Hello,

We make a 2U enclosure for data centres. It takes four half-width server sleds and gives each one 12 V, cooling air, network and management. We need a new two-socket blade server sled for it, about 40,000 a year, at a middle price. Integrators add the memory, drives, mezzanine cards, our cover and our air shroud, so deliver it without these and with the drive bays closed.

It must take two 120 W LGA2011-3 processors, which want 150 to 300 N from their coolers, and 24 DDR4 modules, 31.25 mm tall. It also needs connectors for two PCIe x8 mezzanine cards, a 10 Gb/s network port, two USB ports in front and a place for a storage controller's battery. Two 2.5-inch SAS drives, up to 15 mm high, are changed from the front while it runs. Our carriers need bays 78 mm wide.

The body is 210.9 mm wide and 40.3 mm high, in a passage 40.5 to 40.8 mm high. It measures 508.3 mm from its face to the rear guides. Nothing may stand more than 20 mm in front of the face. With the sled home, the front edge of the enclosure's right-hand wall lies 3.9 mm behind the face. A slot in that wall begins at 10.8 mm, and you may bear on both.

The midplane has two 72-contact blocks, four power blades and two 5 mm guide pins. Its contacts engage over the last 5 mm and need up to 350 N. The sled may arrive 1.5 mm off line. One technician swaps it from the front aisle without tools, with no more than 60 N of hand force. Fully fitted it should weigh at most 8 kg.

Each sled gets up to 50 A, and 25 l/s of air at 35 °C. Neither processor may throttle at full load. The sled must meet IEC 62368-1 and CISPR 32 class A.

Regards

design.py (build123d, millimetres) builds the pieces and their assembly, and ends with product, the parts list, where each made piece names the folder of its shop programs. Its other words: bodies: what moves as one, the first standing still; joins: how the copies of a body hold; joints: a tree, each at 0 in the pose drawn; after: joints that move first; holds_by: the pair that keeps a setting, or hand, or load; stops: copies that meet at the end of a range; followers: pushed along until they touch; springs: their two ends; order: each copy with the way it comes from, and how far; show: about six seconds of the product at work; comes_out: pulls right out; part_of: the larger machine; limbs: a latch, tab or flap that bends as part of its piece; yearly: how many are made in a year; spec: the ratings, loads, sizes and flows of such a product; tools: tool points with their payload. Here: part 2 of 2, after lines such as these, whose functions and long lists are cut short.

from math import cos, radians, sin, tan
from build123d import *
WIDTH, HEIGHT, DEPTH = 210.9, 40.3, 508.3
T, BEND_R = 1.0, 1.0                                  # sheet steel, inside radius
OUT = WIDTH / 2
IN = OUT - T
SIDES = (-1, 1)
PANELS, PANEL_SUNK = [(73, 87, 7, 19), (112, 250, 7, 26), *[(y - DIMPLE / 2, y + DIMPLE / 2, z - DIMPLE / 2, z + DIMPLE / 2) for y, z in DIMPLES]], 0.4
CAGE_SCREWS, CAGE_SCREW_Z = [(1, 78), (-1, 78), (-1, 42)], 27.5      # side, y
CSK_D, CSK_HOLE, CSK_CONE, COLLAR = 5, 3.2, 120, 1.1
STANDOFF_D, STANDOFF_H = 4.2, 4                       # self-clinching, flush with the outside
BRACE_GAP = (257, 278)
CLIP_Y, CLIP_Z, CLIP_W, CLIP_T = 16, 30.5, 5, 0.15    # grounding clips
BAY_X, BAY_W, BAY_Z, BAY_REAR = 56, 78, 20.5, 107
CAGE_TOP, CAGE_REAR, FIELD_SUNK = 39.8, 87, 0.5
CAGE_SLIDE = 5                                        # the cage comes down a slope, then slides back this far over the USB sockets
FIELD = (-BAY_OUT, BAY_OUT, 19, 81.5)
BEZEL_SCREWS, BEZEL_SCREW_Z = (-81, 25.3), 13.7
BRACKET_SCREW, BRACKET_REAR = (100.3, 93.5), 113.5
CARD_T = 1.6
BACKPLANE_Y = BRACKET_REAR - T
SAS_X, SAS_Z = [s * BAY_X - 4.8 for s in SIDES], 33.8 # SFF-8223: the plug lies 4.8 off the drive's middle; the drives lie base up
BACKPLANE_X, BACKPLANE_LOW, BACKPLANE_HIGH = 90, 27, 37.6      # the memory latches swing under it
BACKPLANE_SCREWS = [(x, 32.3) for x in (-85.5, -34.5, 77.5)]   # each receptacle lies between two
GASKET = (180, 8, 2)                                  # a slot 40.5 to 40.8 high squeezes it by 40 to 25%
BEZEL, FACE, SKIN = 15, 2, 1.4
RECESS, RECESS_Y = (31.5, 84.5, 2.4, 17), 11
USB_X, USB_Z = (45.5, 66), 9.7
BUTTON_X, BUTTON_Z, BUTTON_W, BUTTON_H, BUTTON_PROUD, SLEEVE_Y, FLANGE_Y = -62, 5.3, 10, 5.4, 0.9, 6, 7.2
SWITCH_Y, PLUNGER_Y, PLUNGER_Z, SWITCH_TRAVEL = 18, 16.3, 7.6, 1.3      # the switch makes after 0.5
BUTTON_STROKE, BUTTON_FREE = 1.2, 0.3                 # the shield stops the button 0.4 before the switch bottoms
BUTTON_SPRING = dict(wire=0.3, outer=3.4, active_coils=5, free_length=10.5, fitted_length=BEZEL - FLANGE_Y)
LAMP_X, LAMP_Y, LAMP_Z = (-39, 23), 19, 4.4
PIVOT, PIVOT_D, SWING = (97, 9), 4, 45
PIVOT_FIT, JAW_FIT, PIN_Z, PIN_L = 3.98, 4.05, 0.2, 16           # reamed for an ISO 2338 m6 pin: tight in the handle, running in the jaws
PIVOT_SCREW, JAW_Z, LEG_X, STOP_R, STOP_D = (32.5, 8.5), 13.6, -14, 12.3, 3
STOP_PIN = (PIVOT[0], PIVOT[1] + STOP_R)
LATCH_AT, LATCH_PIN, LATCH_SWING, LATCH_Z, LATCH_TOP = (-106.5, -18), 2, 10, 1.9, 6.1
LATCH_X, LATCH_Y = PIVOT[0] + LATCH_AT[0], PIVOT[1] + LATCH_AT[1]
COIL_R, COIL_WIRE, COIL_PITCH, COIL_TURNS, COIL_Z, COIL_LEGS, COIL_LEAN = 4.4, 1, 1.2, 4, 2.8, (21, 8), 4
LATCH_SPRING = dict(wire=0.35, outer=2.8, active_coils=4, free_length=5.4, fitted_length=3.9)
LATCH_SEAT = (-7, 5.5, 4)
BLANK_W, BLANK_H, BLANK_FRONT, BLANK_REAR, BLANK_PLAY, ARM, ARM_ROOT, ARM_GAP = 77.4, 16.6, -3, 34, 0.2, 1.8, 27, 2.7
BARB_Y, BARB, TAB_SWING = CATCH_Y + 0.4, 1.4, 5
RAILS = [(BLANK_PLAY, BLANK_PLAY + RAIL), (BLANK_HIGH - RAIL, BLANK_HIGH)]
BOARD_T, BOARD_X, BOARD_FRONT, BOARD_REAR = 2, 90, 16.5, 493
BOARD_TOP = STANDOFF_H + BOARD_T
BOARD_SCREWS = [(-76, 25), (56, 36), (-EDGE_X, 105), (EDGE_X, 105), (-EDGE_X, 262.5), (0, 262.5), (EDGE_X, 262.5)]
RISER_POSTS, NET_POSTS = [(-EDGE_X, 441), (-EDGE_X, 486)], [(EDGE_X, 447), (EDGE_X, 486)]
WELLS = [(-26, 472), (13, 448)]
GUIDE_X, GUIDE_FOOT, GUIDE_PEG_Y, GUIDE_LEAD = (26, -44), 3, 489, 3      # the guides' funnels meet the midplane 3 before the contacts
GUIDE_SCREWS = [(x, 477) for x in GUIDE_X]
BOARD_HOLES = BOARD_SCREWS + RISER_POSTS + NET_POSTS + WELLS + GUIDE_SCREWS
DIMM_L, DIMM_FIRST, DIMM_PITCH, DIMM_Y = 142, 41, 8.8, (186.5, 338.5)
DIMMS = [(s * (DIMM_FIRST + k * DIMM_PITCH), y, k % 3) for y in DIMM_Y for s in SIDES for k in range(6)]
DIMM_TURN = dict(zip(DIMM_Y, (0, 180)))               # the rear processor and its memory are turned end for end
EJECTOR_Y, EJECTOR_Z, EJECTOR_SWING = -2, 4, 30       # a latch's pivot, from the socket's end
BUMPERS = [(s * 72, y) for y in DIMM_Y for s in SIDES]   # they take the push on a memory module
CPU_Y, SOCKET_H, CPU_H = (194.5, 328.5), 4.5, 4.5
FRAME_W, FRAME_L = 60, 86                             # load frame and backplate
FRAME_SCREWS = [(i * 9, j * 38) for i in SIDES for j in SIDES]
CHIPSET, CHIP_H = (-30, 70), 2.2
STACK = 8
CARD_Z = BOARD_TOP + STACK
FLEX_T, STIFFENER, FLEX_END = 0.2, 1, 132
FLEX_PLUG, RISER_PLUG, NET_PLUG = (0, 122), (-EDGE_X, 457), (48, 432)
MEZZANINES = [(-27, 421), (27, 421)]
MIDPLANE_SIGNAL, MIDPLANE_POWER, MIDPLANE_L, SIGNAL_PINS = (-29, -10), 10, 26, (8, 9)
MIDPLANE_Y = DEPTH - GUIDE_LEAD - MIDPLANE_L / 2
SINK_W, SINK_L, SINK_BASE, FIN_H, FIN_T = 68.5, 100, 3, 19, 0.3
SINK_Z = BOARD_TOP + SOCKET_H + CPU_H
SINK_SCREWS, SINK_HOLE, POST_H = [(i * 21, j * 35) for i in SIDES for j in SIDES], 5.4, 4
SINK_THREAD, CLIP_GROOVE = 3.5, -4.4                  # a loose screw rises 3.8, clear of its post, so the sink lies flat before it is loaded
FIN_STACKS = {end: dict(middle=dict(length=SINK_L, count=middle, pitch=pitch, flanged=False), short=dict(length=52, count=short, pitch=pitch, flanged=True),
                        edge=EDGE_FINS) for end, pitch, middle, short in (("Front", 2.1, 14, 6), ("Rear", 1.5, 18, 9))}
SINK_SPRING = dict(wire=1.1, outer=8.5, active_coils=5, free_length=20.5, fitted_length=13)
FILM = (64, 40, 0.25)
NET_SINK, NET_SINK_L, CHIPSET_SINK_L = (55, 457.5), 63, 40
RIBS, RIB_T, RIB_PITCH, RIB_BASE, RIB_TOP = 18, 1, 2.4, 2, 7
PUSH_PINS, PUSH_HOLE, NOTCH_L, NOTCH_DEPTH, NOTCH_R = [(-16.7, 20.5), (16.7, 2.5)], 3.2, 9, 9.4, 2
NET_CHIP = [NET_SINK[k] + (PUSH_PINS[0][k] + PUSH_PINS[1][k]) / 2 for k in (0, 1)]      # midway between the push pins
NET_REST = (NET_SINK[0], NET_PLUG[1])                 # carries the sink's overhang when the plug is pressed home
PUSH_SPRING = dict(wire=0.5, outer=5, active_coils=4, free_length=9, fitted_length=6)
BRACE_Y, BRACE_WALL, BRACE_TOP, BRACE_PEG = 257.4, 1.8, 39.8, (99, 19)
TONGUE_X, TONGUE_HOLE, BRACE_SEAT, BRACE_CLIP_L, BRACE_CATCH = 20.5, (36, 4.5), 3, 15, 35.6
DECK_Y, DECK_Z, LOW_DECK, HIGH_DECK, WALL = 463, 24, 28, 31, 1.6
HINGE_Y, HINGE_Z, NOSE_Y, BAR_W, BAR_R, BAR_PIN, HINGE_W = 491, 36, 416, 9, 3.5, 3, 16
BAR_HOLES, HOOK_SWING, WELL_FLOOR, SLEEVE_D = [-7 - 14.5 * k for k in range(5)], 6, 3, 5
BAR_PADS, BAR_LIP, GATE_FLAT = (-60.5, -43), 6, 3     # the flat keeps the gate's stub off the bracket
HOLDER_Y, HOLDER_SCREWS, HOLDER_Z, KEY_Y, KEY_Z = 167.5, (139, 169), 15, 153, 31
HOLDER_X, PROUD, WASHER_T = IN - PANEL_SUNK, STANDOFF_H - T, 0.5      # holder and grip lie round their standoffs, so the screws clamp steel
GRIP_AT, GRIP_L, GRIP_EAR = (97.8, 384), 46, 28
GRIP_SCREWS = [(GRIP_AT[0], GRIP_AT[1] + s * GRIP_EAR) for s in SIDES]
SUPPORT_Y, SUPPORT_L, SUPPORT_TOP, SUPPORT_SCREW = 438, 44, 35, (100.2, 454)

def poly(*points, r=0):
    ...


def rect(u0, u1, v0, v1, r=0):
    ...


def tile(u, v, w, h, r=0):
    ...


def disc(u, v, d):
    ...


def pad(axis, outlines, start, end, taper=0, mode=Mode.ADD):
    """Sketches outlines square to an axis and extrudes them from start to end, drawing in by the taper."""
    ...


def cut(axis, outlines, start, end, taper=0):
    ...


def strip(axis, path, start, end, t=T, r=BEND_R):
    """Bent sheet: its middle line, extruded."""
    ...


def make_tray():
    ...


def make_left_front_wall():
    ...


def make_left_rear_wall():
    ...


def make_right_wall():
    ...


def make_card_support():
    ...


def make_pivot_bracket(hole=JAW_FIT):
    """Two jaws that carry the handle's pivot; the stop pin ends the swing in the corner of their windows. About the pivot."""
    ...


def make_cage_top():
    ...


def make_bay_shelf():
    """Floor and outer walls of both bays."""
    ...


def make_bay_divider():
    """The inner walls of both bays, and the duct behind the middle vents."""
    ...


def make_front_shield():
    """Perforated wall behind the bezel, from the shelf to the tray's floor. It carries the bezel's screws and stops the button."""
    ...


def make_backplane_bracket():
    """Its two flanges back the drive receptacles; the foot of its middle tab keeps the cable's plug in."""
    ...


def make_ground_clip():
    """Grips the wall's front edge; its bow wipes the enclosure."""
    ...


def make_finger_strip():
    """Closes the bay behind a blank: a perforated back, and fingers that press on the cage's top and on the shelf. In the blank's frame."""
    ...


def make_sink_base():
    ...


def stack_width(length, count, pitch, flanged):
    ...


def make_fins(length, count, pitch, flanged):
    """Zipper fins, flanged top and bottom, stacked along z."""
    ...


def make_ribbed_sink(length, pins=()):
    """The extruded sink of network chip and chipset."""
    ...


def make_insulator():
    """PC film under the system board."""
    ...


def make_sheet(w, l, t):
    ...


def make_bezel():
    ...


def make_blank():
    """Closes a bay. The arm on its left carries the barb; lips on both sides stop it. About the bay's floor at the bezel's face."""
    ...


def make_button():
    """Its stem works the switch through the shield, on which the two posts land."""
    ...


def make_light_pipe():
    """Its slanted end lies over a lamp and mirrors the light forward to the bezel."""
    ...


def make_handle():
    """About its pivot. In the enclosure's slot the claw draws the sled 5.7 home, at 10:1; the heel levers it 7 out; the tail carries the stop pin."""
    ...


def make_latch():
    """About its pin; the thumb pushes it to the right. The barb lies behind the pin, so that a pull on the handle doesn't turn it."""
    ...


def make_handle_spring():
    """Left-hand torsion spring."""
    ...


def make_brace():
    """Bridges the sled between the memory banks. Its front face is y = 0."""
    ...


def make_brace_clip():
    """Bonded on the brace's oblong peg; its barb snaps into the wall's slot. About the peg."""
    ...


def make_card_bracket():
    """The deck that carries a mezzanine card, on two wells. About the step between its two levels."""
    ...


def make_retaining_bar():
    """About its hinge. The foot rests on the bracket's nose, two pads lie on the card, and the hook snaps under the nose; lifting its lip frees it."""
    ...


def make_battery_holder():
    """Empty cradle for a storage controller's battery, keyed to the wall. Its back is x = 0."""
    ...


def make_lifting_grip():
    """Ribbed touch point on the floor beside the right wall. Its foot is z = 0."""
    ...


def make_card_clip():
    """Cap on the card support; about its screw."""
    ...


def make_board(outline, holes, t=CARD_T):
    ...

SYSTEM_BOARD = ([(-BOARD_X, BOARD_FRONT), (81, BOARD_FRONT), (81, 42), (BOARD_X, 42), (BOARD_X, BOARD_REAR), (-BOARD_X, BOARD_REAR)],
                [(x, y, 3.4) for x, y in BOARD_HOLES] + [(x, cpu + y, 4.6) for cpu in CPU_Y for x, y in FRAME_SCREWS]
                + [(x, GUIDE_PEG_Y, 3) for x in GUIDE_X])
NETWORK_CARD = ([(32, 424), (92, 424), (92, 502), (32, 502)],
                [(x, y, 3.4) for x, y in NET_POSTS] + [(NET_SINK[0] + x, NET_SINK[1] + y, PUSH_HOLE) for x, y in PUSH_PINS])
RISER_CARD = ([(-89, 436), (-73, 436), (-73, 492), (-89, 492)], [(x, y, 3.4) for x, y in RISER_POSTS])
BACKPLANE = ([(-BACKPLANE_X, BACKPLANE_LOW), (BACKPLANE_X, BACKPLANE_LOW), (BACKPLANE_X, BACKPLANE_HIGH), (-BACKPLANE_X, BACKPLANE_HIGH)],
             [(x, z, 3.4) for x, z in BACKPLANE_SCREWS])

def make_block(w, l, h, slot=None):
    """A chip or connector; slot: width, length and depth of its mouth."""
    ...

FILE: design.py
def make_turned(*profile, cross=0):
    """A screw or pin from its half section; cross: the width of a cross recess in its head."""
    with BuildPart() as p:
        with BuildSketch(Plane.XZ):
            add(poly(*profile))
        revolve(axis=Axis.Z)
        if cross:
            top = max(z for r, z in profile)
            cut("z", [tile(0, 0, cross, cross / 4), tile(0, 0, cross / 4, cross)], top - cross / 3, top)
    return p.part


def make_tube(outer, inner, length):
    return make_turned((inner / 2, 0), (outer / 2, 0), (outer / 2, length), (inner / 2, length))


def make_spring(wire, outer, fitted_length, **winding):
    return make_tube(outer, outer - 2 * wire, fitted_length)

def make_pan_screw(d, length):
    return make_turned((0, -length), (d / 2 - 0.35, -length), (d / 2, 0.36 - length), (d / 2, 0), (2.75, 0), (2.75, 1.1), (1.6, 2.4), (0, 2.4), cross=3)


def make_dowel(d, length):
    return make_turned((0, 0), (0.4 * d, 0), (d / 2, d / 10), (d / 2, length - d / 10), (0.4 * d, length), (0, length))


def make_e_clip():
    with BuildPart() as p:
        pad("z", disc(0, 0, 7), 0, 0.6)
        cut("z", [disc(0, 0, 3.2), rect(0, 4, -1.35, 1.35)], 0, 0.6)
    return p.part


def make_push_pin():
    barb, head = -RIB_BASE - CHIP_H - CARD_T, PUSH_SPRING["fitted_length"]
    with BuildPart() as p:
        add(make_turned((0, barb - 3), (1, barb - 3), (2, barb), (1.5, barb), (1.5, head), (3, head), (3, head + 1.2), (0, head + 1.2)))
        cut("z", tile(0, 0, 1.2, 5), barb - 3, 0)
    return p.part


def make_post():
    with BuildPart() as p:
        with BuildSketch():
            RegularPolygon(2.5, 6, major_radius=False)
        extrude(amount=STACK)
        pad("z", disc(0, 0, 3), 0, -5)
        cut("z", disc(0, 0, 3), STACK - 5.5, STACK)
    return p.part


def make_dimm_socket():
    """DDR4, 288 contacts: takes a module of 133.35 x 31.25 x 1.4."""
    with BuildPart() as p:
        pad("z", tile(0, 0, 6.5, DIMM_L), 0, 5.4)
        pad("z", [tile(0, s * (DIMM_L / 2 - 4), 6.5, 8) for s in SIDES], 5.4, 14)
        cut("z", [rect(-0.75, 0.75, -66.8, 4.8), rect(-0.75, 0.75, 6.3, 66.8)], 1.1, 14)
        cut("z", [tile(0, s * (DIMM_L / 2 - 2), 3.4, 4) for s in SIDES], 2, 14)
    return p.part


def make_dimm_latch():
    with BuildPart() as p:
        pad("x", [disc(EJECTOR_Y, EJECTOR_Z, 4), rect(-4, 0, EJECTOR_Z, 14.3)], -1.7, 1.7)
        pad("x", poly((-6, 14.3), (0, 14.3), (0, 19), (-4, 19), (-6, 17)), -3, 3)
        cut("z", rect(-0.75, 0.75, -6, -4), 14, 19)
    return p.part


def make_processor():
    with BuildPart() as p:
        pad("z", tile(0, 0, 45, 52.5), 0, 1.5)
        pad("z", tile(0, 0, 42, 49, 2), 1.5, 2.2)
        pad("z", tile(0, 0, 38, 42, 2), 2.2, CPU_H)
    return p.part


def make_load_frame():
    """The socket maker's LGA2011-3 mechanism for blades: frame, load plate, two levers and the posts for the sink.."""
    plate = SOCKET_H + 2.2
    with BuildPart() as p:
        pad("z", tile(0, 0, FRAME_W, FRAME_L, 4), 0, 1.5)
        pad("z", tile(0, 0, 55, 62, 2), 0, plate + 1)
        cut("z", tile(0, 0, 52, 59.5), 0, plate)
        cut("z", tile(0, 0, 39, 43, 2), 0, plate + 1)
        pad("y", [disc(s * 28.4, 3, 2) for s in SIDES], -30, 40)
        pad("z", [disc(x, y, 7) for x, y in SINK_SCREWS], 0, POST_H)
        cut("z", [disc(x, y, 4) for x, y in SINK_SCREWS] + [disc(x, y, 3.4) for x, y in FRAME_SCREWS], 0, POST_H)
    return p.part


def make_backplate():
    with BuildPart() as p:
        pad("z", tile(0, 0, FRAME_W, FRAME_L, 4), -2.2, 0)
        pad("z", [disc(x, y, 4.2) for x, y in FRAME_SCREWS], 0, BOARD_T - 0.2)
        cut("z", [disc(x, y, 3) for x, y in FRAME_SCREWS] + [tile(0, 0, 26, 30, 2)], -2.2, BOARD_T)
    return p.part


def make_stacking_plug():
    with BuildPart() as p:
        pad("z", tile(0, 0, 7, 24), 0, 5.5 - STACK)
        pad("z", tile(0, 0, 2.9, 19.9), 5.5 - STACK, 1.6 - STACK)
    return p.part


def make_midplane_connector(w, h, mouths):
    with BuildPart() as p:
        pad("z", tile(0, 0, w, MIDPLANE_L), 0, h)
        cut("y", mouths, MIDPLANE_L / 2, 3)
    return p.part


def make_guide():
    """About its screw. The funnel takes up 1.8 each way; the peg and the screw carry the side load."""
    mouth, peg = DEPTH - GUIDE_SCREWS[0][1], GUIDE_PEG_Y - GUIDE_SCREWS[0][1]
    with BuildPart() as p:
        pad("z", rect(-5, 5, -4, 6), 0, GUIDE_FOOT)
        pad("z", rect(-5, 5, 6, mouth), 0, 10)
        pad("z", disc(0, peg, 2.95), 0, 0.2 - BOARD_T)
        cut("z", disc(0, 0, 3.4), 0, GUIDE_FOOT)
        cut("y", disc(0, 5, 5.3), mouth, mouth - 20)
        cut("y", disc(0, 5, 8.9), mouth, mouth - GUIDE_LEAD, 30)
    return p.part


def make_usb_socket():
    """USB-A: opening 12.5 x 5.1."""
    z = USB_Z - BOARD_TOP
    with BuildPart() as p:
        pad("y", tile(0, z, 13.1, 5.7, 0.5), 0, 14)
        pad("z", rect(-6, 6, 5.5, 14), 0, 1)
        cut("y", tile(0, z, 12.5, 5.1), 0, 9)
        pad("y", tile(0, z + 1.1, 11.1, 1.84), 0.5, 9)
    return p.part


def make_switch():
    with BuildPart() as p:
        pad("z", rect(-3, 3, 0, 4.5), 0, 3.5)
        cut("y", disc(0, PLUNGER_Z - BOARD_TOP, 2.1), 0, SWITCH_TRAVEL + 1.2)
    return p.part


def make_flex():
    with BuildPart() as p:
        y, z = BACKPLANE_Y - CARD_T - FLEX_T / 2, CARD_Z + FLEX_T / 2
        strip("x", [(y, BACKPLANE_HIGH - 1), (y, z), (FLEX_END, z)], -12, 12, FLEX_T, 3)
        pad("z", rect(-12, 12, FLEX_PLUG[1] - 5, FLEX_END), CARD_Z + FLEX_T, CARD_Z + FLEX_T + STIFFENER)   # stiffener; its end is the pull tab
    return p.part


# ---- Places
SINKS = [Pos(0, y, SINK_Z) for y in CPU_Y]
ON_BASE = Pos(0, 0, SINK_BASE)
SPRUNG = [sink * Pos(x, y) for sink in SINKS for x, y in SINK_SCREWS]
SHOULDER_Z = BOARD_TOP + POST_H - SINK_Z
HEAD_Z = SINK_BASE + SINK_SPRING["fitted_length"]
NET_SINK_Z = CARD_Z + CARD_T + CHIP_H
PUSHED = [Pos(NET_SINK[0] + x, NET_SINK[1] + y, NET_SINK_Z + RIB_BASE) for x, y in PUSH_PINS]
PLUGS = [Pos(*FLEX_PLUG) * Rot(0, 0, 90), Pos(*RISER_PLUG), Pos(*NET_PLUG) * Rot(0, 0, 90)]
FROM_SIDE = {s: Rot(0, s * 90, 0) for s in SIDES}
FROM_FRONT, FROM_REAR = Rot(90, 0, 0), Rot(-90, 0, 0)
BACKPLANE_FACE = BACKPLANE_Y - CARD_T


def fins(end, kind):
    """The stacks of one kind on a sink, set side by side from the middle outward."""
    middle, short, edge = [stack_width(**sizes) for sizes in FIN_STACKS[end].values()]
    start, stack = middle / 2 + dict(middle=0, short=short, edge=short + edge)[kind], make_fins(**FIN_STACKS[end][kind])
    return [SINKS[end == "Rear"] * ON_BASE * Rot(0, 0, a) * Plane.YZ.offset(-start).location * stack for a in ((0,) if kind == "middle" else (0, 180))]


def latch_places(colour):
    return [Pos(x, y, BOARD_TOP) * Rot(0, 0, a) * Pos(0, DIMM_L / 2) for x, y, k in DIMMS if k == colour for a in (0, 180)]


if __name__ == "__main__":
    screw, standoff, right_wall, dimm_latch = make_pan_screw(3, 5), make_tube(STANDOFF_D, 3, STANDOFF_H), make_right_wall(), make_dimm_latch()
    flat_screw = make_turned((0, -4), (1.2, -4), (1.5, -3.7), (1.5, (1.5 - CSK_D / 2) / tan(radians(CSK_CONE / 2))), (CSK_D / 2, 0), (0, 0), cross=2.4)
    sink_screw = make_turned((0, SHOULDER_Z - SINK_THREAD), (2, SHOULDER_Z - SINK_THREAD), (2, SHOULDER_Z), (2.5, SHOULDER_Z), (2.5, CLIP_GROOVE), (1.6, CLIP_GROOVE),
                             (1.6, CLIP_GROOVE + 0.65), (2.5, CLIP_GROOVE + 0.65), (2.5, HEAD_Z), (4.7, HEAD_Z), (4.7, HEAD_Z + 2), (3.7, HEAD_Z + 3),
                             (0, HEAD_Z + 3), cross=5)
    washer, short_screw, long_screw, guide = make_tube(7, 3.2, WASHER_T), make_pan_screw(3, 4), make_pan_screw(3, 8), make_guide()
    blank, fingers, ground_clip, brace_clip, light_pipe = make_blank(), make_finger_strip(), make_ground_clip(), make_brace_clip(), make_light_pipe()
    dimm_socket, sink_base, sink_spring, e_clip, post = make_dimm_socket(), make_sink_base(), make_spring(**SINK_SPRING), make_e_clip(), make_post()

    signal = make_midplane_connector(18, 13, [tile(2 * i - 7, 1.3 * (j + 1), 1.2, 0.8) for i in range(SIGNAL_PINS[0]) for j in range(SIGNAL_PINS[1])])
    assembly = Compound(children=[
        Location() * make_tray(),  # Tray-1
        Pos(0, BRACE_GAP[0]) * Rot(0, 0, 180) * make_left_front_wall(),  # Left front wall-1
        Pos(0, BRACE_GAP[1] + 127) * Rot(0, 0, 180) * make_left_rear_wall(),  # Left rear wall-1
        *[Pos(0, y) * right_wall for y in (BRACE_GAP[0] - 64, BRACE_GAP[1])],  # Right wall
        Pos(0, SUPPORT_Y) * make_card_support(),  # Card support-1
        Pos(*PIVOT) * make_pivot_bracket(),  # Pivot bracket-1
        *[Pos(x, y) * standoff for x, y in BOARD_HOLES + GRIP_SCREWS],  # Standoff
        *[Pos(OUT - PANEL_SUNK, y, HOLDER_Z) * FROM_SIDE[-1] * standoff for y in HOLDER_SCREWS],  # Standoff
        *[Pos(s * (OUT - T / 2), CLIP_Y, CLIP_Z) * Rot(0, 90 - 90 * s, 0) * ground_clip for s in SIDES],  # Ground clip

        Pos(0, 0, T) * make_insulator(),  # Insulator-1
        *[Pos(x, y, T) * Rot(180, 0, 0) * make_turned((0, -3), (4.2, -3), (5, 0), (0, 0)) for x, y in BUMPERS],  # Board bumper
        Pos(HOLDER_X, HOLDER_Y) * make_battery_holder(),  # Battery holder-1
        *[Pos(HOLDER_X - PROUD, y, HOLDER_Z) * FROM_SIDE[-1] * washer for y in HOLDER_SCREWS],  # Washer
        *[Pos(HOLDER_X - PROUD - WASHER_T, y, HOLDER_Z) * FROM_SIDE[-1] * short_screw for y in HOLDER_SCREWS],  # Holder screw
        Pos(*GRIP_AT, T) * make_lifting_grip(),  # Lifting grip-1
        Pos(*SUPPORT_SCREW, SUPPORT_TOP) * make_card_clip(),  # Card clip-1
        *[Pos(x, y, STANDOFF_H) * washer for x, y in GRIP_SCREWS],  # Washer
        *[Pos(x, y, STANDOFF_H + WASHER_T) * short_screw for x, y in GRIP_SCREWS],  # Grip screw
        Pos(*SUPPORT_SCREW, SUPPORT_TOP + 2) * screw,  # Clip screw-1
        Pos(0, 0, STANDOFF_H) * make_board(*SYSTEM_BOARD, BOARD_T),  # System board-1
        *[Pos(x, y, BOARD_TOP) * screw for x, y in BOARD_SCREWS],  # Board screw
        *[Pos(x, y, BOARD_TOP) * Rot(0, 0, DIMM_TURN[y]) * dimm_socket for x, y, k in DIMMS],  # Memory socket
        *[place * dimm_latch for place in latch_places(0)],  # Green latch
        *[place * dimm_latch for place in latch_places(1)],  # Black latch
        *[place * dimm_latch for place in latch_places(2)],  # White latch
        *[Pos(0, y, BOARD_TOP) * make_block(51, 58.5, SOCKET_H + 1, (45.2, 52.7, 1)) for y in CPU_Y],  # Processor socket
        *[Pos(0, y, BOARD_TOP + SOCKET_H) * make_processor() for y in CPU_Y],  # Processor
        *[Pos(0, y, BOARD_TOP) * make_load_frame() for y in CPU_Y],  # Load frame
        *[Pos(0, y, STANDOFF_H) * make_backplate() for y in CPU_Y],  # Backplate
        *[Pos(x, cpu + y, BOARD_TOP + 1.5) * screw for cpu in CPU_Y for x, y in FRAME_SCREWS],  # Frame screw
        Pos(*CHIPSET, BOARD_TOP) * make_block(25, 25, CHIP_H),  # Chipset-1
        Pos(*CHIPSET, BOARD_TOP + CHIP_H) * make_ribbed_sink(CHIPSET_SINK_L),  # Chipset sink-1
        *[Pos(x, RECESS_Y + 0.3, BOARD_TOP) * make_usb_socket() for x in USB_X],  # USB socket
        Pos(BUTTON_X, SWITCH_Y, BOARD_TOP) * make_switch(),  # Power switch-1
        Pos(BUTTON_X, PLUNGER_Y, PLUNGER_Z) * FROM_REAR * make_dowel(2, SWITCH_Y + 1.2 - PLUNGER_Y),  # Switch plunger-1
        *[Pos(0, 0, BOARD_TOP) * place * make_block(7, 24, 5.5, (3, 20, 4)) for place in PLUGS],  # Stacking socket
        *[Pos(0, 0, CARD_Z) * place * make_stacking_plug() for place in PLUGS],  # Stacking plug
        *[Pos(x, y, BOARD_TOP) * make_block(8, 24, 19, (4, 20, 4)) for x, y in MEZZANINES],  # Mezzanine connector
        *[Pos(x, MIDPLANE_Y, BOARD_TOP) * signal for x in MIDPLANE_SIGNAL],  # Signal connector
        Pos(MIDPLANE_POWER, MIDPLANE_Y, BOARD_TOP) * make_midplane_connector(20, 13, [tile(-7.5 + 5 * i, 6.5, 1.8, 9) for i in range(4)]),  # Power connector-1
        *[Pos(x, y, BOARD_TOP) * guide for x, y in GUIDE_SCREWS],  # Guide socket
        *[Pos(x, y, BOARD_TOP + GUIDE_FOOT) * long_screw for x, y in GUIDE_SCREWS],  # Guide screw
        *[sink * sink_base for sink in SINKS],  # Sink base
        *fins("Front", "edge"),  # Front edge fins
        *fins("Front", "short"),  # Front short fins
        *fins("Front", "middle"),  # Front middle fins
        *fins("Rear", "edge"),  # Rear edge fins
        *fins("Rear", "short"),  # Rear short fins
        *fins("Rear", "middle"),  # Rear middle fins
        *[sink * Pos(0, 0, SINK_BASE + FIN_H) * make_sheet(*FILM) for sink in SINKS],  # Sink film
        *[place * sink_screw for place in SPRUNG],  # Sink screw
        *[place * ON_BASE * sink_spring for place in SPRUNG],  # Sink spring
        *[place * Pos(0, 0, CLIP_GROOVE) * e_clip for place in SPRUNG],  # Sink clip
        *[Pos(x, y, BOARD_TOP) * post for x, y in RISER_POSTS + NET_POSTS],  # Card post
        Pos(0, 0, CARD_Z) * make_board(*RISER_CARD),  # Flash riser-1
        Pos(0, 0, CARD_Z) * make_board(*NETWORK_CARD),  # Network card-1
        *[Pos(x, y, CARD_Z + CARD_T) * screw for x, y in RISER_POSTS + NET_POSTS],  # Card screw
        Pos(*NET_CHIP, CARD_Z + CARD_T) * make_block(23, 23, CHIP_H),  # Network chip-1
        Pos(*NET_REST, CARD_Z + CARD_T) * Rot(180, 0, 0) * make_turned((0, -CHIP_H), (3.35, -CHIP_H), (4, 0), (0, 0)),  # Sink rest-1
        Pos(*NET_SINK, NET_SINK_Z) * make_ribbed_sink(NET_SINK_L, PUSH_PINS),  # Network sink-1
        *[place * make_push_pin() for place in PUSHED],  # Push pin
        *[place * make_spring(**PUSH_SPRING) for place in PUSHED],  # Push pin spring
        Pos(0, DECK_Y) * make_card_bracket(),  # Card bracket-1
        *[Pos(x, y, BOARD_TOP) * make_tube(SLEEVE_D, 3.2, WELL_FLOOR) for x, y in WELLS],  # Bracket sleeve
        *[Pos(x, y, BOARD_TOP + WELL_FLOOR) * long_screw for x, y in WELLS],  # Bracket screw
        Pos(0, HINGE_Y, HINGE_Z) * make_retaining_bar(),  # Retaining bar-1
        Pos(-HINGE_W / 2, HINGE_Y, HINGE_Z) * FROM_SIDE[1] * make_dowel(BAR_PIN, HINGE_W),  # Bar pin-1
        Pos(0, BRACE_Y) * make_brace(),  # Cross brace-1
        *[Pos(s * BRACE_PEG[0], BRACE_Y + BRACE_SEAT + BRACE_CLIP_L / 2, BRACE_PEG[1]) * Rot(0, 0, 90 - 90 * s) * brace_clip for s in SIDES],  # Brace clip
        Location() * make_cage_top(),  # Cage top-1
        Location() * make_bay_shelf(),  # Bay shelf-1
        Location() * make_bay_divider(),  # Bay divider-1
        Location() * make_front_shield(),  # Front shield-1
        Pos(0, FIELD[2] + GASKET[1] / 2, CAGE_TOP - FIELD_SUNK) * make_sheet(*GASKET),  # Gasket-1
        *[Pos(s * OUT, y, CAGE_SCREW_Z) * FROM_SIDE[s] * flat_screw for s, y in CAGE_SCREWS],  # Flat screw
        Pos(OUT, *PIVOT_SCREW) * FROM_SIDE[1] * flat_screw,  # Flat screw-4
        *[Pos(s * BRACKET_SCREW[0], BRACKET_SCREW[1], CAGE_TOP) * flat_screw for s in SIDES],  # Flat screw
        Location() * make_backplane_bracket(),  # Backplane bracket-1
        Pos(0, BACKPLANE_Y) * FROM_FRONT * make_board(*BACKPLANE),  # Backplane-1
        *[Pos(x, BACKPLANE_FACE, SAS_Z) * FROM_FRONT * make_block(41, 5.5, 8.5, (37, 2.2, 5)) for x in SAS_X],  # Drive receptacle
        *[Pos(x, BACKPLANE_FACE, z) * FROM_FRONT * screw for x, z in BACKPLANE_SCREWS],  # Backplane screw
        Location() * make_flex(),  # Backplane cable-1
        Location() * make_bezel(),  # Bezel-1
        *[Pos(x, BEZEL + T, BEZEL_SCREW_Z) * FROM_REAR * make_pan_screw(2.9, 9.5) for x in BEZEL_SCREWS],  # Bezel screw
        Pos(BUTTON_X, 0, BUTTON_Z) * make_button(),  # Power button-1
        Pos(BUTTON_X, FLANGE_Y, PLUNGER_Z) * FROM_REAR * make_spring(**BUTTON_SPRING),  # Button spring-1
        *[Pos(x, 0, LAMP_Z) * light_pipe for x in LAMP_X],  # Light pipe
        *[Pos(s * BAY_X, 0, BAY_Z) * blank for s in SIDES],  # Drive blank
        *[Pos(s * BAY_X, 0, BAY_Z) * fingers for s in SIDES],  # Finger strip
        Pos(*PIVOT) * make_handle(),  # Handle-1
        Pos(*PIVOT, PIN_Z) * make_dowel(PIVOT_D, PIN_L),  # Pivot pin-1
        Pos(*STOP_PIN, PIN_Z) * make_dowel(STOP_D, PIN_L),  # Stop pin-1
        Pos(*PIVOT, COIL_Z) * Rot(0, 0, -COIL_LEAN) * make_handle_spring(),  # Handle spring-1
        Pos(LATCH_X, LATCH_Y) * make_latch(),  # Release latch-1
        Pos(LATCH_X, LATCH_Y, LATCH_Z - 0.2) * make_turned((0, -1.2), (1, -1.1), (1.75, -0.4), (1.75, 0), (1, 0), (1, 7.7), (0.7, 8), (0, 8)),  # Latch pin-1
        Pos(LATCH_X, LATCH_Y) * Pos(*LATCH_SEAT) * FROM_SIDE[1] * make_spring(**LATCH_SPRING),  # Latch spring-1
    ])


# ---- The product
def made(name, material, finish, **more):
    return {name: {"folder": name.lower().replace(" ", "_"), "material": material, "finish": finish, **more}}


def bought(name, what, finish=None, material=None, grams=None, **more):
    return {name: {"bought": what, **{k: v for k, v in dict(finish=finish, material=material, grams=grams).items() if v}, **more}}


def thread(d, start, end, male, at=(0, 0)):
    return {"male": male, "d": d, "pitch": {3: 0.5, 4: 0.7}[d], "from": [*at, start], "to": [*at, end]}


def copies(name, first, last=None):
    """Copies 1 to first, or first to last."""
    return [f"{name}-{k}" for k in (range(first, last + 1) if last else range(1, first + 1))]


def put(names, way=(0, 0, 1), travel=45):
    return {"put": [names] if isinstance(names, str) else names, "from": list(way), "travel": travel}


def group(name, first, *steps):
    return {"group": name, "steps": [{"put": [first]}, *steps]}


STEEL, ABS, BLACK, BLUE, LCP = "galvanised steel DX51D", "PC-ABS V0", "#26262a plastic", "#7f9fdc plastic", "PBT-GF30 V0"
UP, DOWN, FRONT, REAR, LEFT, RIGHT = (0, 0, 1), (0, 0, -1), (0, -1, 0), (0, 1, 0), (-1, 0, 0), (1, 0, 0)
DIMM_SOCKET, SWITCH = "DDR4 DIMM socket, 288 contacts, with two latches", "side-push switch 6 x 4.5 with anchor legs, 1.6 N, travel 1.3, 12 V 50 mA"
PIECES = [
    *[made(n, STEEL, "zinc steel") for n in ("Tray", "Left front wall", "Left rear wall", "Right wall", "Card support", "Pivot bracket",
                                             "Cage top", "Bay shelf", "Bay divider", "Front shield", "Backplane bracket")],
    *[made(n, ABS, BLACK) for n in ("Bezel", "Drive blank", "Power button", "Cross brace", "Card bracket", "Battery holder")],
    *[made(n, ABS, BLUE) for n in ("Brace clip", "Lifting grip", "Card clip")], made("Retaining bar", "PC V0", BLUE),
    *[made(n, "FR4", "green") for n in ("System board", "Network card", "Flash riser", "Backplane")],
    *[made(f"Front {n} fins", "aluminium 1050-H14", "nickel") for n in ("edge", "short", "middle")],
    *[made(f"Rear {n} fins", "copper", "copper") for n in ("edge", "short", "middle")],
    *[made(n, "aluminium 6063-T6", "aluminium") for n in ("Network sink", "Chipset sink")],
    *[made(n, "spring steel", "steel") for n in ("Handle spring", "Latch spring", "Button spring", "Sink spring", "Push pin spring")],
    # grease lies between the sprung sinks and their chips, and is left undrawn
    made("Sink base", "copper", "copper"), made("Sink film", "PET", "#77778a plastic"), made("Insulator", "PC V0", "black plastic"),
    made("Gasket", "foam", "#aaa28f plastic"),                                          # cut from foam clad in nickel-copper fabric, with a conductive adhesive
    made("Handle", "zinc", "#6b6b70 paint"), made("Release latch", "acetal (POM)", BLUE), made("Light pipe", "PC", "clear"),
    made("Ground clip", "phosphor bronze", "phosphor bronze", flexible=True), made("Finger strip", "stainless spring steel 301", "stainless steel", flexible=True),
    *[bought(n, "ISO7045 M3x5") for n in ("Clip screw", "Board screw", "Frame screw", "Card screw", "Backplane screw")],
    *[bought(n, "ISO7045 M3x4") for n in ("Holder screw", "Grip screw")], *[bought(n, "ISO7045 M3x8") for n in ("Bracket screw", "Guide screw")],
    bought("Washer", "ISO7089 M3"), bought("Bezel screw", "TAPPING 2.9x9.5"), bought("Standoff", "STANDOFF M3x4"), bought("Sink rest", "FOOT 8x2.2"),
    bought("Bracket sleeve", "knurled compression limiter for M3, 5 x 3", "brass", "brass", 0.3),
    bought("Pivot pin", "ISO2338 4x16"), bought("Stop pin", "grooved pin, ISO 8742 3 x 16", "steel", "steel", 0.9),
    bought("Bar pin", "half-length grooved pin, ISO 8745 3 x 16", "steel", "steel", 0.9), bought("Sink clip", "DIN6799 3.2"), bought("Board bumper", "FOOT 10x3"),
    bought("Latch pin", "grooved pin with round head, ISO 8746 2 x 8", "steel", "steel", 0.3),
    bought("Flat screw", "wafer-head chassis screw M3 x 4, head 5 x 0.6, 120 degrees", "zinc steel", "steel", 0.3, threads=[thread(3, -0.6, -4, True)]),
    bought("Sink screw", "captive shoulder screw M4, shoulder 5 x 21", "nickel", "steel", 5, threads=[thread(4, SHOULDER_Z, SHOULDER_Z - SINK_THREAD, True)]),

    bought("Card post", "hexagon spacer M3 x 8, male and female", "nickel", "brass", 1.4, threads=[thread(3, 0, -5, True), thread(3, STACK, STACK - 5.5, False)]),
    bought("Push pin", "heat sink push pin 3 mm", "#b89a5a plastic", "PA6", 0.2, flexible=True),
    bought("Memory socket", DIMM_SOCKET, "black plastic", LCP, 9), bought("Green latch", DIMM_SOCKET, "#bfd53a plastic", LCP, 0.4),
    bought("Black latch", DIMM_SOCKET, "black plastic", LCP, 0.4), bought("White latch", DIMM_SOCKET, "white plastic", LCP, 0.4),
    bought("Processor socket", "LGA2011-3 socket", "black plastic", LCP, 25), bought("Processor", "processor chip LGA2011-3, 120 W", "nickel", "copper", 45),
    bought("Load frame", "LGA2011-3 loading mechanism for blades, sink posts 42 x 70, screws 18 x 76", "stainless steel", "stainless steel", 70, threads=[thread(4, POST_H, 0, False, at) for at in SINK_SCREWS]),
    bought("Backplate", "LGA2011-3 backplate for blades, studs 18 x 76, insulated", "steel", "steel", 70, threads=[thread(3, BOARD_T - 0.2, -2.2, False, at) for at in FRAME_SCREWS]),
    bought("Chipset", "chipset chip, BGA 25 x 25, 6.5 W", "#30503a plastic", "FR4", 3), bought("Network chip", "10 Gb/s network chip, BGA 23 x 23, 7 W", "#30503a plastic", "FR4", 3),
    bought("USB socket", "USB-A socket, right angle", "nickel", "steel", 2), bought("Power switch", SWITCH, "black plastic", LCP, 0.3),
    bought("Switch plunger", SWITCH, "black plastic", LCP, 0.05),
    bought("Stacking socket", "board-to-board socket, 40 contacts, 8 mm stack", "ivory plastic", LCP, 1.5),
    bought("Stacking plug", "board-to-board plug, 40 contacts, 8 mm stack", "ivory plastic", LCP, 1),

    bought("Mezzanine connector", "PCIe x8 mezzanine connector, 19 high", "ivory plastic", LCP, 6),
    bought("Signal connector", "midplane signal connector, 72 contacts, right angle", "black plastic", LCP, 10),
    bought("Power connector", "midplane power connector, four blades, 12 V 60 A", "black plastic", LCP, 14),
    bought("Guide socket", "midplane guide socket for a 5 mm pin", "zinc", "zinc", 10),
    bought("Drive receptacle", "SAS receptacle, 29 contacts", "black plastic", LCP, 3),
    bought("Backplane cable", "polyimide flex jumper, 40 ways, lands 2 x 20 at both ends, with stiffener", "#c8681e plastic", "polyimide", 1.5, flexible=True),
]

WALLS = ["Left front wall-1", "Left rear wall-1", "Right wall-1", "Right wall-2", "Card support-1", "Pivot bracket-1"]
STANDOFFS = len(BOARD_HOLES + GRIP_SCREWS)
MEMORY = copies("Memory socket", 24) + [c for colour in ("Green", "Black", "White") for c in copies(f"{colour} latch", 16)]
SOLDERED = (copies("Processor socket", 2) + copies("USB socket", 2) + copies("Stacking socket", 3) + copies("Mezzanine connector", 2)
            + copies("Signal connector", 2) + ["Power connector-1", "Chipset-1"])
FINS = {1: "Front", 2: "Rear"}


def fin_steps(k):
    return [[f"{FINS[k]} middle fins-1"], copies(f"{FINS[k]} short fins", 2), copies(f"{FINS[k]} edge fins", 2)]


def sink_group(k):
    four = 4 * k - 3, 4 * k
    return group(f"sink {k}", f"Sink base-{k}", *map(put, fin_steps(k)), put(f"Sink film-{k}"), put(copies("Sink spring", *four)),
                 put(copies("Sink screw", *four)), put(copies("Sink clip", *four), LEFT, 12))


PAIR = list(enumerate(SIDES, 1))
EJECTORS = [(1, 1), (2, -1)]                          # copy, and the end of the first socket where it stands
product = {
    "name": "Half-width blade server sled",
    "yearly": 40000,
    "part_of": "2U blade server enclosure",
    "pieces": {name: piece for entry in PIECES for name, piece in entry.items()},
    "bodies": {"frame": ["Tray-1"], "handle": ["Handle-1", "Pivot pin-1", "Stop pin-1", "Latch pin-1", "Latch spring-1", "Handle spring-1"], "latch": ["Release latch-1"],
               "button": ["Power button-1", "Button spring-1"], "plunger": ["Switch plunger-1"], "bar": ["Retaining bar-1"],
               **{f"ejector {k}": [f"Green latch-{k}"] for k, s in EJECTORS}, **{f"blank {k}": [f"Drive blank-{k}", f"Finger strip-{k}"] for k, s in PAIR}},
    "joins": [
        *[[wall, "Tray-1", "weld"] for wall in WALLS], ["Bay divider-1", "Bay shelf-1", "weld"], ["Front shield-1", "Bay shelf-1", "weld"],   # spot welds
        ["Bay shelf-1", "Cage top-1", "weld"],                                                                                           # laser lap welds, from above
        *[[c, "Tray-1", "press"] for c in copies("Standoff", STANDOFFS + 2)], *[[c, "Tray-1", "clamp"] for c in copies("Ground clip", 2)],
        *[[c, "Tray-1", "glue"] for c in ["Insulator-1"] + copies("Board bumper", 4)], ["Gasket-1", "Cage top-1", "glue"],                 # adhesive films
        ["Sink rest-1", "Network card-1", "glue"], *[[c, "Card bracket-1", "press"] for c in copies("Bracket sleeve", 2)],
        ["Chipset sink-1", "Chipset-1", "glue"],                                                                                         # thermal tape
        *[[c, "System board-1", "solder"] for c in SOLDERED + copies("Memory socket", 24) + ["Power switch-1"]],
        ["Stacking plug-1", "Backplane cable-1", "solder"], ["Backplane cable-1", "Backplane-1", "solder"], ["Stacking plug-2", "Flash riser-1", "solder"],
        ["Stacking plug-3", "Network card-1", "solder"], ["Network chip-1", "Network card-1", "solder"],
        *[[c, "Backplane-1", "solder"] for c in copies("Drive receptacle", 2)],
        *[[c, f"Sink base-{k}", "solder"] for k in FINS for step in fin_steps(k) for c in step],
        *[[f"Sink film-{k}", f"{FINS[k]} middle fins-1", "glue"] for k in FINS],
        *[[c, "Network card-1", "snap"] for c in copies("Push pin", 2)],
        *[[c, "Cross brace-1", "glue"] for c in copies("Brace clip", 2)], *[[c, "Tray-1", "snap"] for c in copies("Brace clip", 2)],
        ["Bezel-1", "Bay shelf-1", "snap"], ["Bezel-1", "Bay divider-1", "snap"], *[[c, "Bezel-1", "glue"] for c in copies("Light pipe", 2)],
        *[[f"Finger strip-{k}", f"Drive blank-{k}", "glue"] for k, s in PAIR],
        ["Bar pin-1", "Card bracket-1", "press"], *[[f"{n} pin-1", "Handle-1", "press"] for n in ("Pivot", "Stop", "Latch")],
    ],
    "joints": [
        {"name": "handle", "type": "hinge", "on": "frame", "moves": "handle", "at": [*PIVOT, 8], "axis": UP, "range": [0, SWING],
         "after": {"latch": LATCH_SWING}, "holds_by": ["Release latch-1", "Bezel-1"]},
        {"name": "latch", "type": "hinge", "on": "handle", "moves": "latch", "at": [LATCH_X, LATCH_Y, 4], "axis": UP, "range": [0, LATCH_SWING]},
        {"name": "button", "type": "slide", "on": "frame", "moves": "button", "at": [BUTTON_X, 3, BUTTON_Z], "axis": REAR, "range": [0, BUTTON_STROKE]},
        {"name": "plunger", "type": "slide", "on": "frame", "moves": "plunger", "at": [BUTTON_X, SWITCH_Y, PLUNGER_Z], "axis": REAR, "range": [0, SWITCH_TRAVEL]},
        {"name": "bar", "type": "hinge", "on": "frame", "moves": "bar", "at": [0, HINGE_Y, HINGE_Z], "axis": LEFT, "range": [0, 90],
         "after": {"bar hook": HOOK_SWING}, "holds_by": ["Retaining bar-1", "Card bracket-1"]},
        *[{"name": f"blank {k}", "type": "slide", "on": "frame", "moves": f"blank {k}", "at": [s * BAY_X, 15, BAY_Z + 8], "axis": FRONT, "range": [0, 45],
           "comes_out": True, "after": {f"tab {k}": TAB_SWING}} for k, s in PAIR],
        *[{"name": f"ejector {k}", "type": "hinge", "on": "frame", "moves": f"ejector {k}", "axis": (-s, 0, 0), "range": [0, EJECTOR_SWING],
           "at": [DIMMS[0][0], DIMMS[0][1] + s * (DIMM_L / 2 + EJECTOR_Y), BOARD_TOP + EJECTOR_Z], "holds_by": [f"Green latch-{k}", "Memory socket-1"]} for k, s in EJECTORS],
    ],
    "followers": [{"joint": "plunger", "between": ["Switch plunger-1", "Power button-1"], "toward": -1}],      # the switch's own dome returns it
    "limbs": [
        {"name": "bar hook", "of": "Retaining bar-1", "box": [[-5, NOSE_Y - HINGE_Y - 3 - BAR_LIP, -16], [5, NOSE_Y - HINGE_Y + 2, 0]],
         "at": [0, NOSE_Y - 1, HINGE_Z], "axis": LEFT, "range": [0, HOOK_SWING]},
        *[{"name": f"tab {k}", "of": f"Drive blank-{k}", "box": [[-BLANK_W / 2 - 2, -4, RAILS[0][1] + 0.7], [ARM + 0.6 - BLANK_W / 2, ARM_ROOT - 1, RAILS[1][0] - 0.7]],
           "at": [s * BAY_X - BLANK_W / 2 + 1, ARM_ROOT - 1, BAY_Z + 8], "axis": UP, "range": [0, TAB_SWING]} for k, s in PAIR],
        *[{"name": f"clip {k}", "of": f"Brace clip-{k}", "box": [[-2, -8, 4.2], [7, 8, 21]],
           "at": [s * (IN - 0.9), BRACE_Y + BRACE_SEAT + BRACE_CLIP_L / 2, BRACE_PEG[1] + 4.2], "axis": (0, -s, 0), "range": [0, 5]} for k, s in PAIR],
    ],
    "stops": [
        {"joint": "handle", "at": 0, "between": ["Handle-1", "Bezel-1"]}, {"joint": "handle", "at": SWING, "between": ["Stop pin-1", "Pivot bracket-1"]},
        *[{"joint": "latch", "at": a, "between": ["Release latch-1", "Handle-1"]} for a in (0, LATCH_SWING)],
        {"joint": "button", "at": 0, "between": ["Power button-1", "Bezel-1"]}, {"joint": "button", "at": BUTTON_STROKE, "between": ["Power button-1", "Front shield-1"]},
        {"joint": "plunger", "at": SWITCH_TRAVEL, "between": ["Switch plunger-1", "Power switch-1"]},
        *[{"joint": "bar", "at": a, "between": ["Retaining bar-1", "Card bracket-1"]} for a in (0, 90)],
        *[{"joint": f"blank {k}", "at": 0, "between": [f"Drive blank-{k}", "Bezel-1"]} for k, s in PAIR],
    ],
    "springs": [
        {"copy": "Button spring-1", "from": ["button", [BUTTON_X, FLANGE_Y, PLUNGER_Z]], "to": ["frame", [BUTTON_X, BEZEL, PLUNGER_Z]]},
        {"copy": "Handle spring-1", "from": ["frame", [IN - T - COIL_WIRE / 2, PIVOT[1] + COIL_LEGS[0], COIL_Z]],
         "to": ["handle", [PIVOT[0] - COIL_LEGS[1], PIVOT[1] - COIL_R, COIL_Z + 5]]},
        {"copy": "Latch spring-1", "from": ["handle", [LATCH_X + LATCH_SEAT[0], LATCH_Y + LATCH_SEAT[1], LATCH_SEAT[2]]],
         "to": ["latch", [LATCH_X + LATCH_SEAT[0] + LATCH_SPRING["fitted_length"], LATCH_Y + LATCH_SEAT[1], LATCH_SEAT[2]]]},
    ],
    "order": [
        {"put": ["Tray-1"]}, put(WALLS[:-1]), put("Pivot bracket-1", FRONT), put("Flat screw-4", RIGHT, 10),
        put(copies("Standoff", STANDOFFS), DOWN, 10), put(copies("Standoff", STANDOFFS + 1, STANDOFFS + 2), RIGHT, 10),
        # the handle's pins are pressed in against an anvil on the upper jaw; its spring then holds it open until the cage is in
        group("handle", "Handle-1", put("Release latch-1", DOWN, 15), put("Latch pin-1", DOWN, 15), put("Latch spring-1", DOWN, 15), put("Handle spring-1", DOWN, 15)),
        {"put": ["@handle"], "path": [[-1.5, 0, 0], [0, -45, 0]]}, put(["Pivot pin-1", "Stop pin-1"], DOWN, 20),
        put("Insulator-1"), put(copies("Board bumper", 4)), put(copies("Ground clip", 2), FRONT, 20), put("Battery holder-1", LEFT, 20),
        put(copies("Washer", 2), LEFT, 20), put(copies("Holder screw", 2), LEFT, 20), put(["Lifting grip-1", "Card clip-1"]), put(copies("Washer", 3, 4)), put(copies("Grip screw", 2) + ["Clip screw-1"]),
        group("board", "System board-1", put(SOLDERED), put(MEMORY), put(["Power switch-1", "Switch plunger-1"]), put("Chipset sink-1"),
              put(copies("Processor", 2)), put(copies("Backplate", 2), DOWN), put(copies("Load frame", 2)), put(copies("Frame screw", 8))),
        put("@board"), put(copies("Guide socket", 2)), put(copies("Board screw", len(BOARD_SCREWS)) + copies("Guide screw", 2) + copies("Card post", 4)),
        sink_group(1), put("@sink 1"), sink_group(2), put("@sink 2"),
        group("riser", "Flash riser-1", put("Stacking plug-2", DOWN)), put("@riser"),
        group("network", "Network card-1", put("Stacking plug-3", DOWN), put(["Network chip-1", "Sink rest-1"]), put("Network sink-1"),
              put(copies("Push pin spring", 2)), put(copies("Push pin", 2))), put("@network"), put(copies("Card screw", 4)),
        group("bracket", "Card bracket-1", put(copies("Bracket sleeve", 2), DOWN, 10), put("Retaining bar-1", FRONT, 100), put("Bar pin-1", LEFT)), put("@bracket"), put(copies("Bracket screw", 2)),
        group("bezel", "Bezel-1", put(copies("Light pipe", 2) + ["Power button-1"], REAR, 25), put("Button spring-1", REAR, 20)),
        group("cage", "Bay shelf-1", put("Bay divider-1"), put("Front shield-1", DOWN), put("Cage top-1"), put("Gasket-1"),
              put("@bezel", FRONT, 25), put(copies("Bezel screw", 2), REAR, 15)),
        {"put": ["@cage"], "path": [[0, -CAGE_SLIDE, 0], [0, -CAGE_SLIDE, CAGE_SLIDE], [0, 0, 45]]}, put("Flat screw-1", RIGHT, 10), put(copies("Flat screw", 2, 3), LEFT, 10),
        group("backplane", "Backplane-1", put(copies("Drive receptacle", 2), FRONT), put("Backplane cable-1", DOWN), put("Stacking plug-1", DOWN),
              put("Backplane bracket-1", REAR), put(copies("Backplane screw", len(BACKPLANE_SCREWS)), FRONT, 10)),
        put("@backplane"), put(copies("Flat screw", 5, 6)),
        group("brace", "Cross brace-1", put(copies("Brace clip", 2), REAR, 25)), put("@brace"),
        *[step for k, s in PAIR for step in (group(f"blank {k}", f"Drive blank-{k}", put(f"Finger strip-{k}", REAR)), put(f"@blank {k}", FRONT))],
    ],
    "show": [
        {"move": {"latch": LATCH_SWING}, "seconds": 0.4}, {"move": {"handle": SWING}, "seconds": 0.9},
        {"move": {"tab 1": TAB_SWING, "bar hook": HOOK_SWING}, "seconds": 0.3}, {"move": {"blank 1": 40, "bar": 80, "ejector 1": EJECTOR_SWING, "ejector 2": EJECTOR_SWING}, "seconds": 1},
        {"move": {"blank 1": 0, "bar": 0, "ejector 1": 0, "ejector 2": 0}, "seconds": 1},
        {"move": {"tab 1": 0, "bar hook": 0, "handle": 0}, "seconds": 0.9}, {"move": {"latch": 0}, "seconds": 0.3},
        {"move": {"button": BUTTON_STROKE}, "seconds": 0.3}, {"move": {"button": 0}, "seconds": 0.2}, {"light": True, "seconds": 1},
    ],
    "spec": {
        "volts": 12, "watts": 510,                                                      # with 24 memory modules and two mezzanine cards
        "mates": [["USB socket-1", "USB-A"], ["Drive receptacle-1", "SAS SFF-8482"], ["Memory socket-1", "DDR4 socket, 288 contacts"]],
        "swap": {"pull": FRONT, "grip": "Handle-1", "release": "latch", "tools": False},
        "air": {"in": FRONT, "watts": 510, "rise": 17, "m_s": 3, "inlet": 35},      # 25 l/s, with cover, shroud and memory fitted
        "loads": [{"joint": "handle", "newtons": 60}],
    },
}
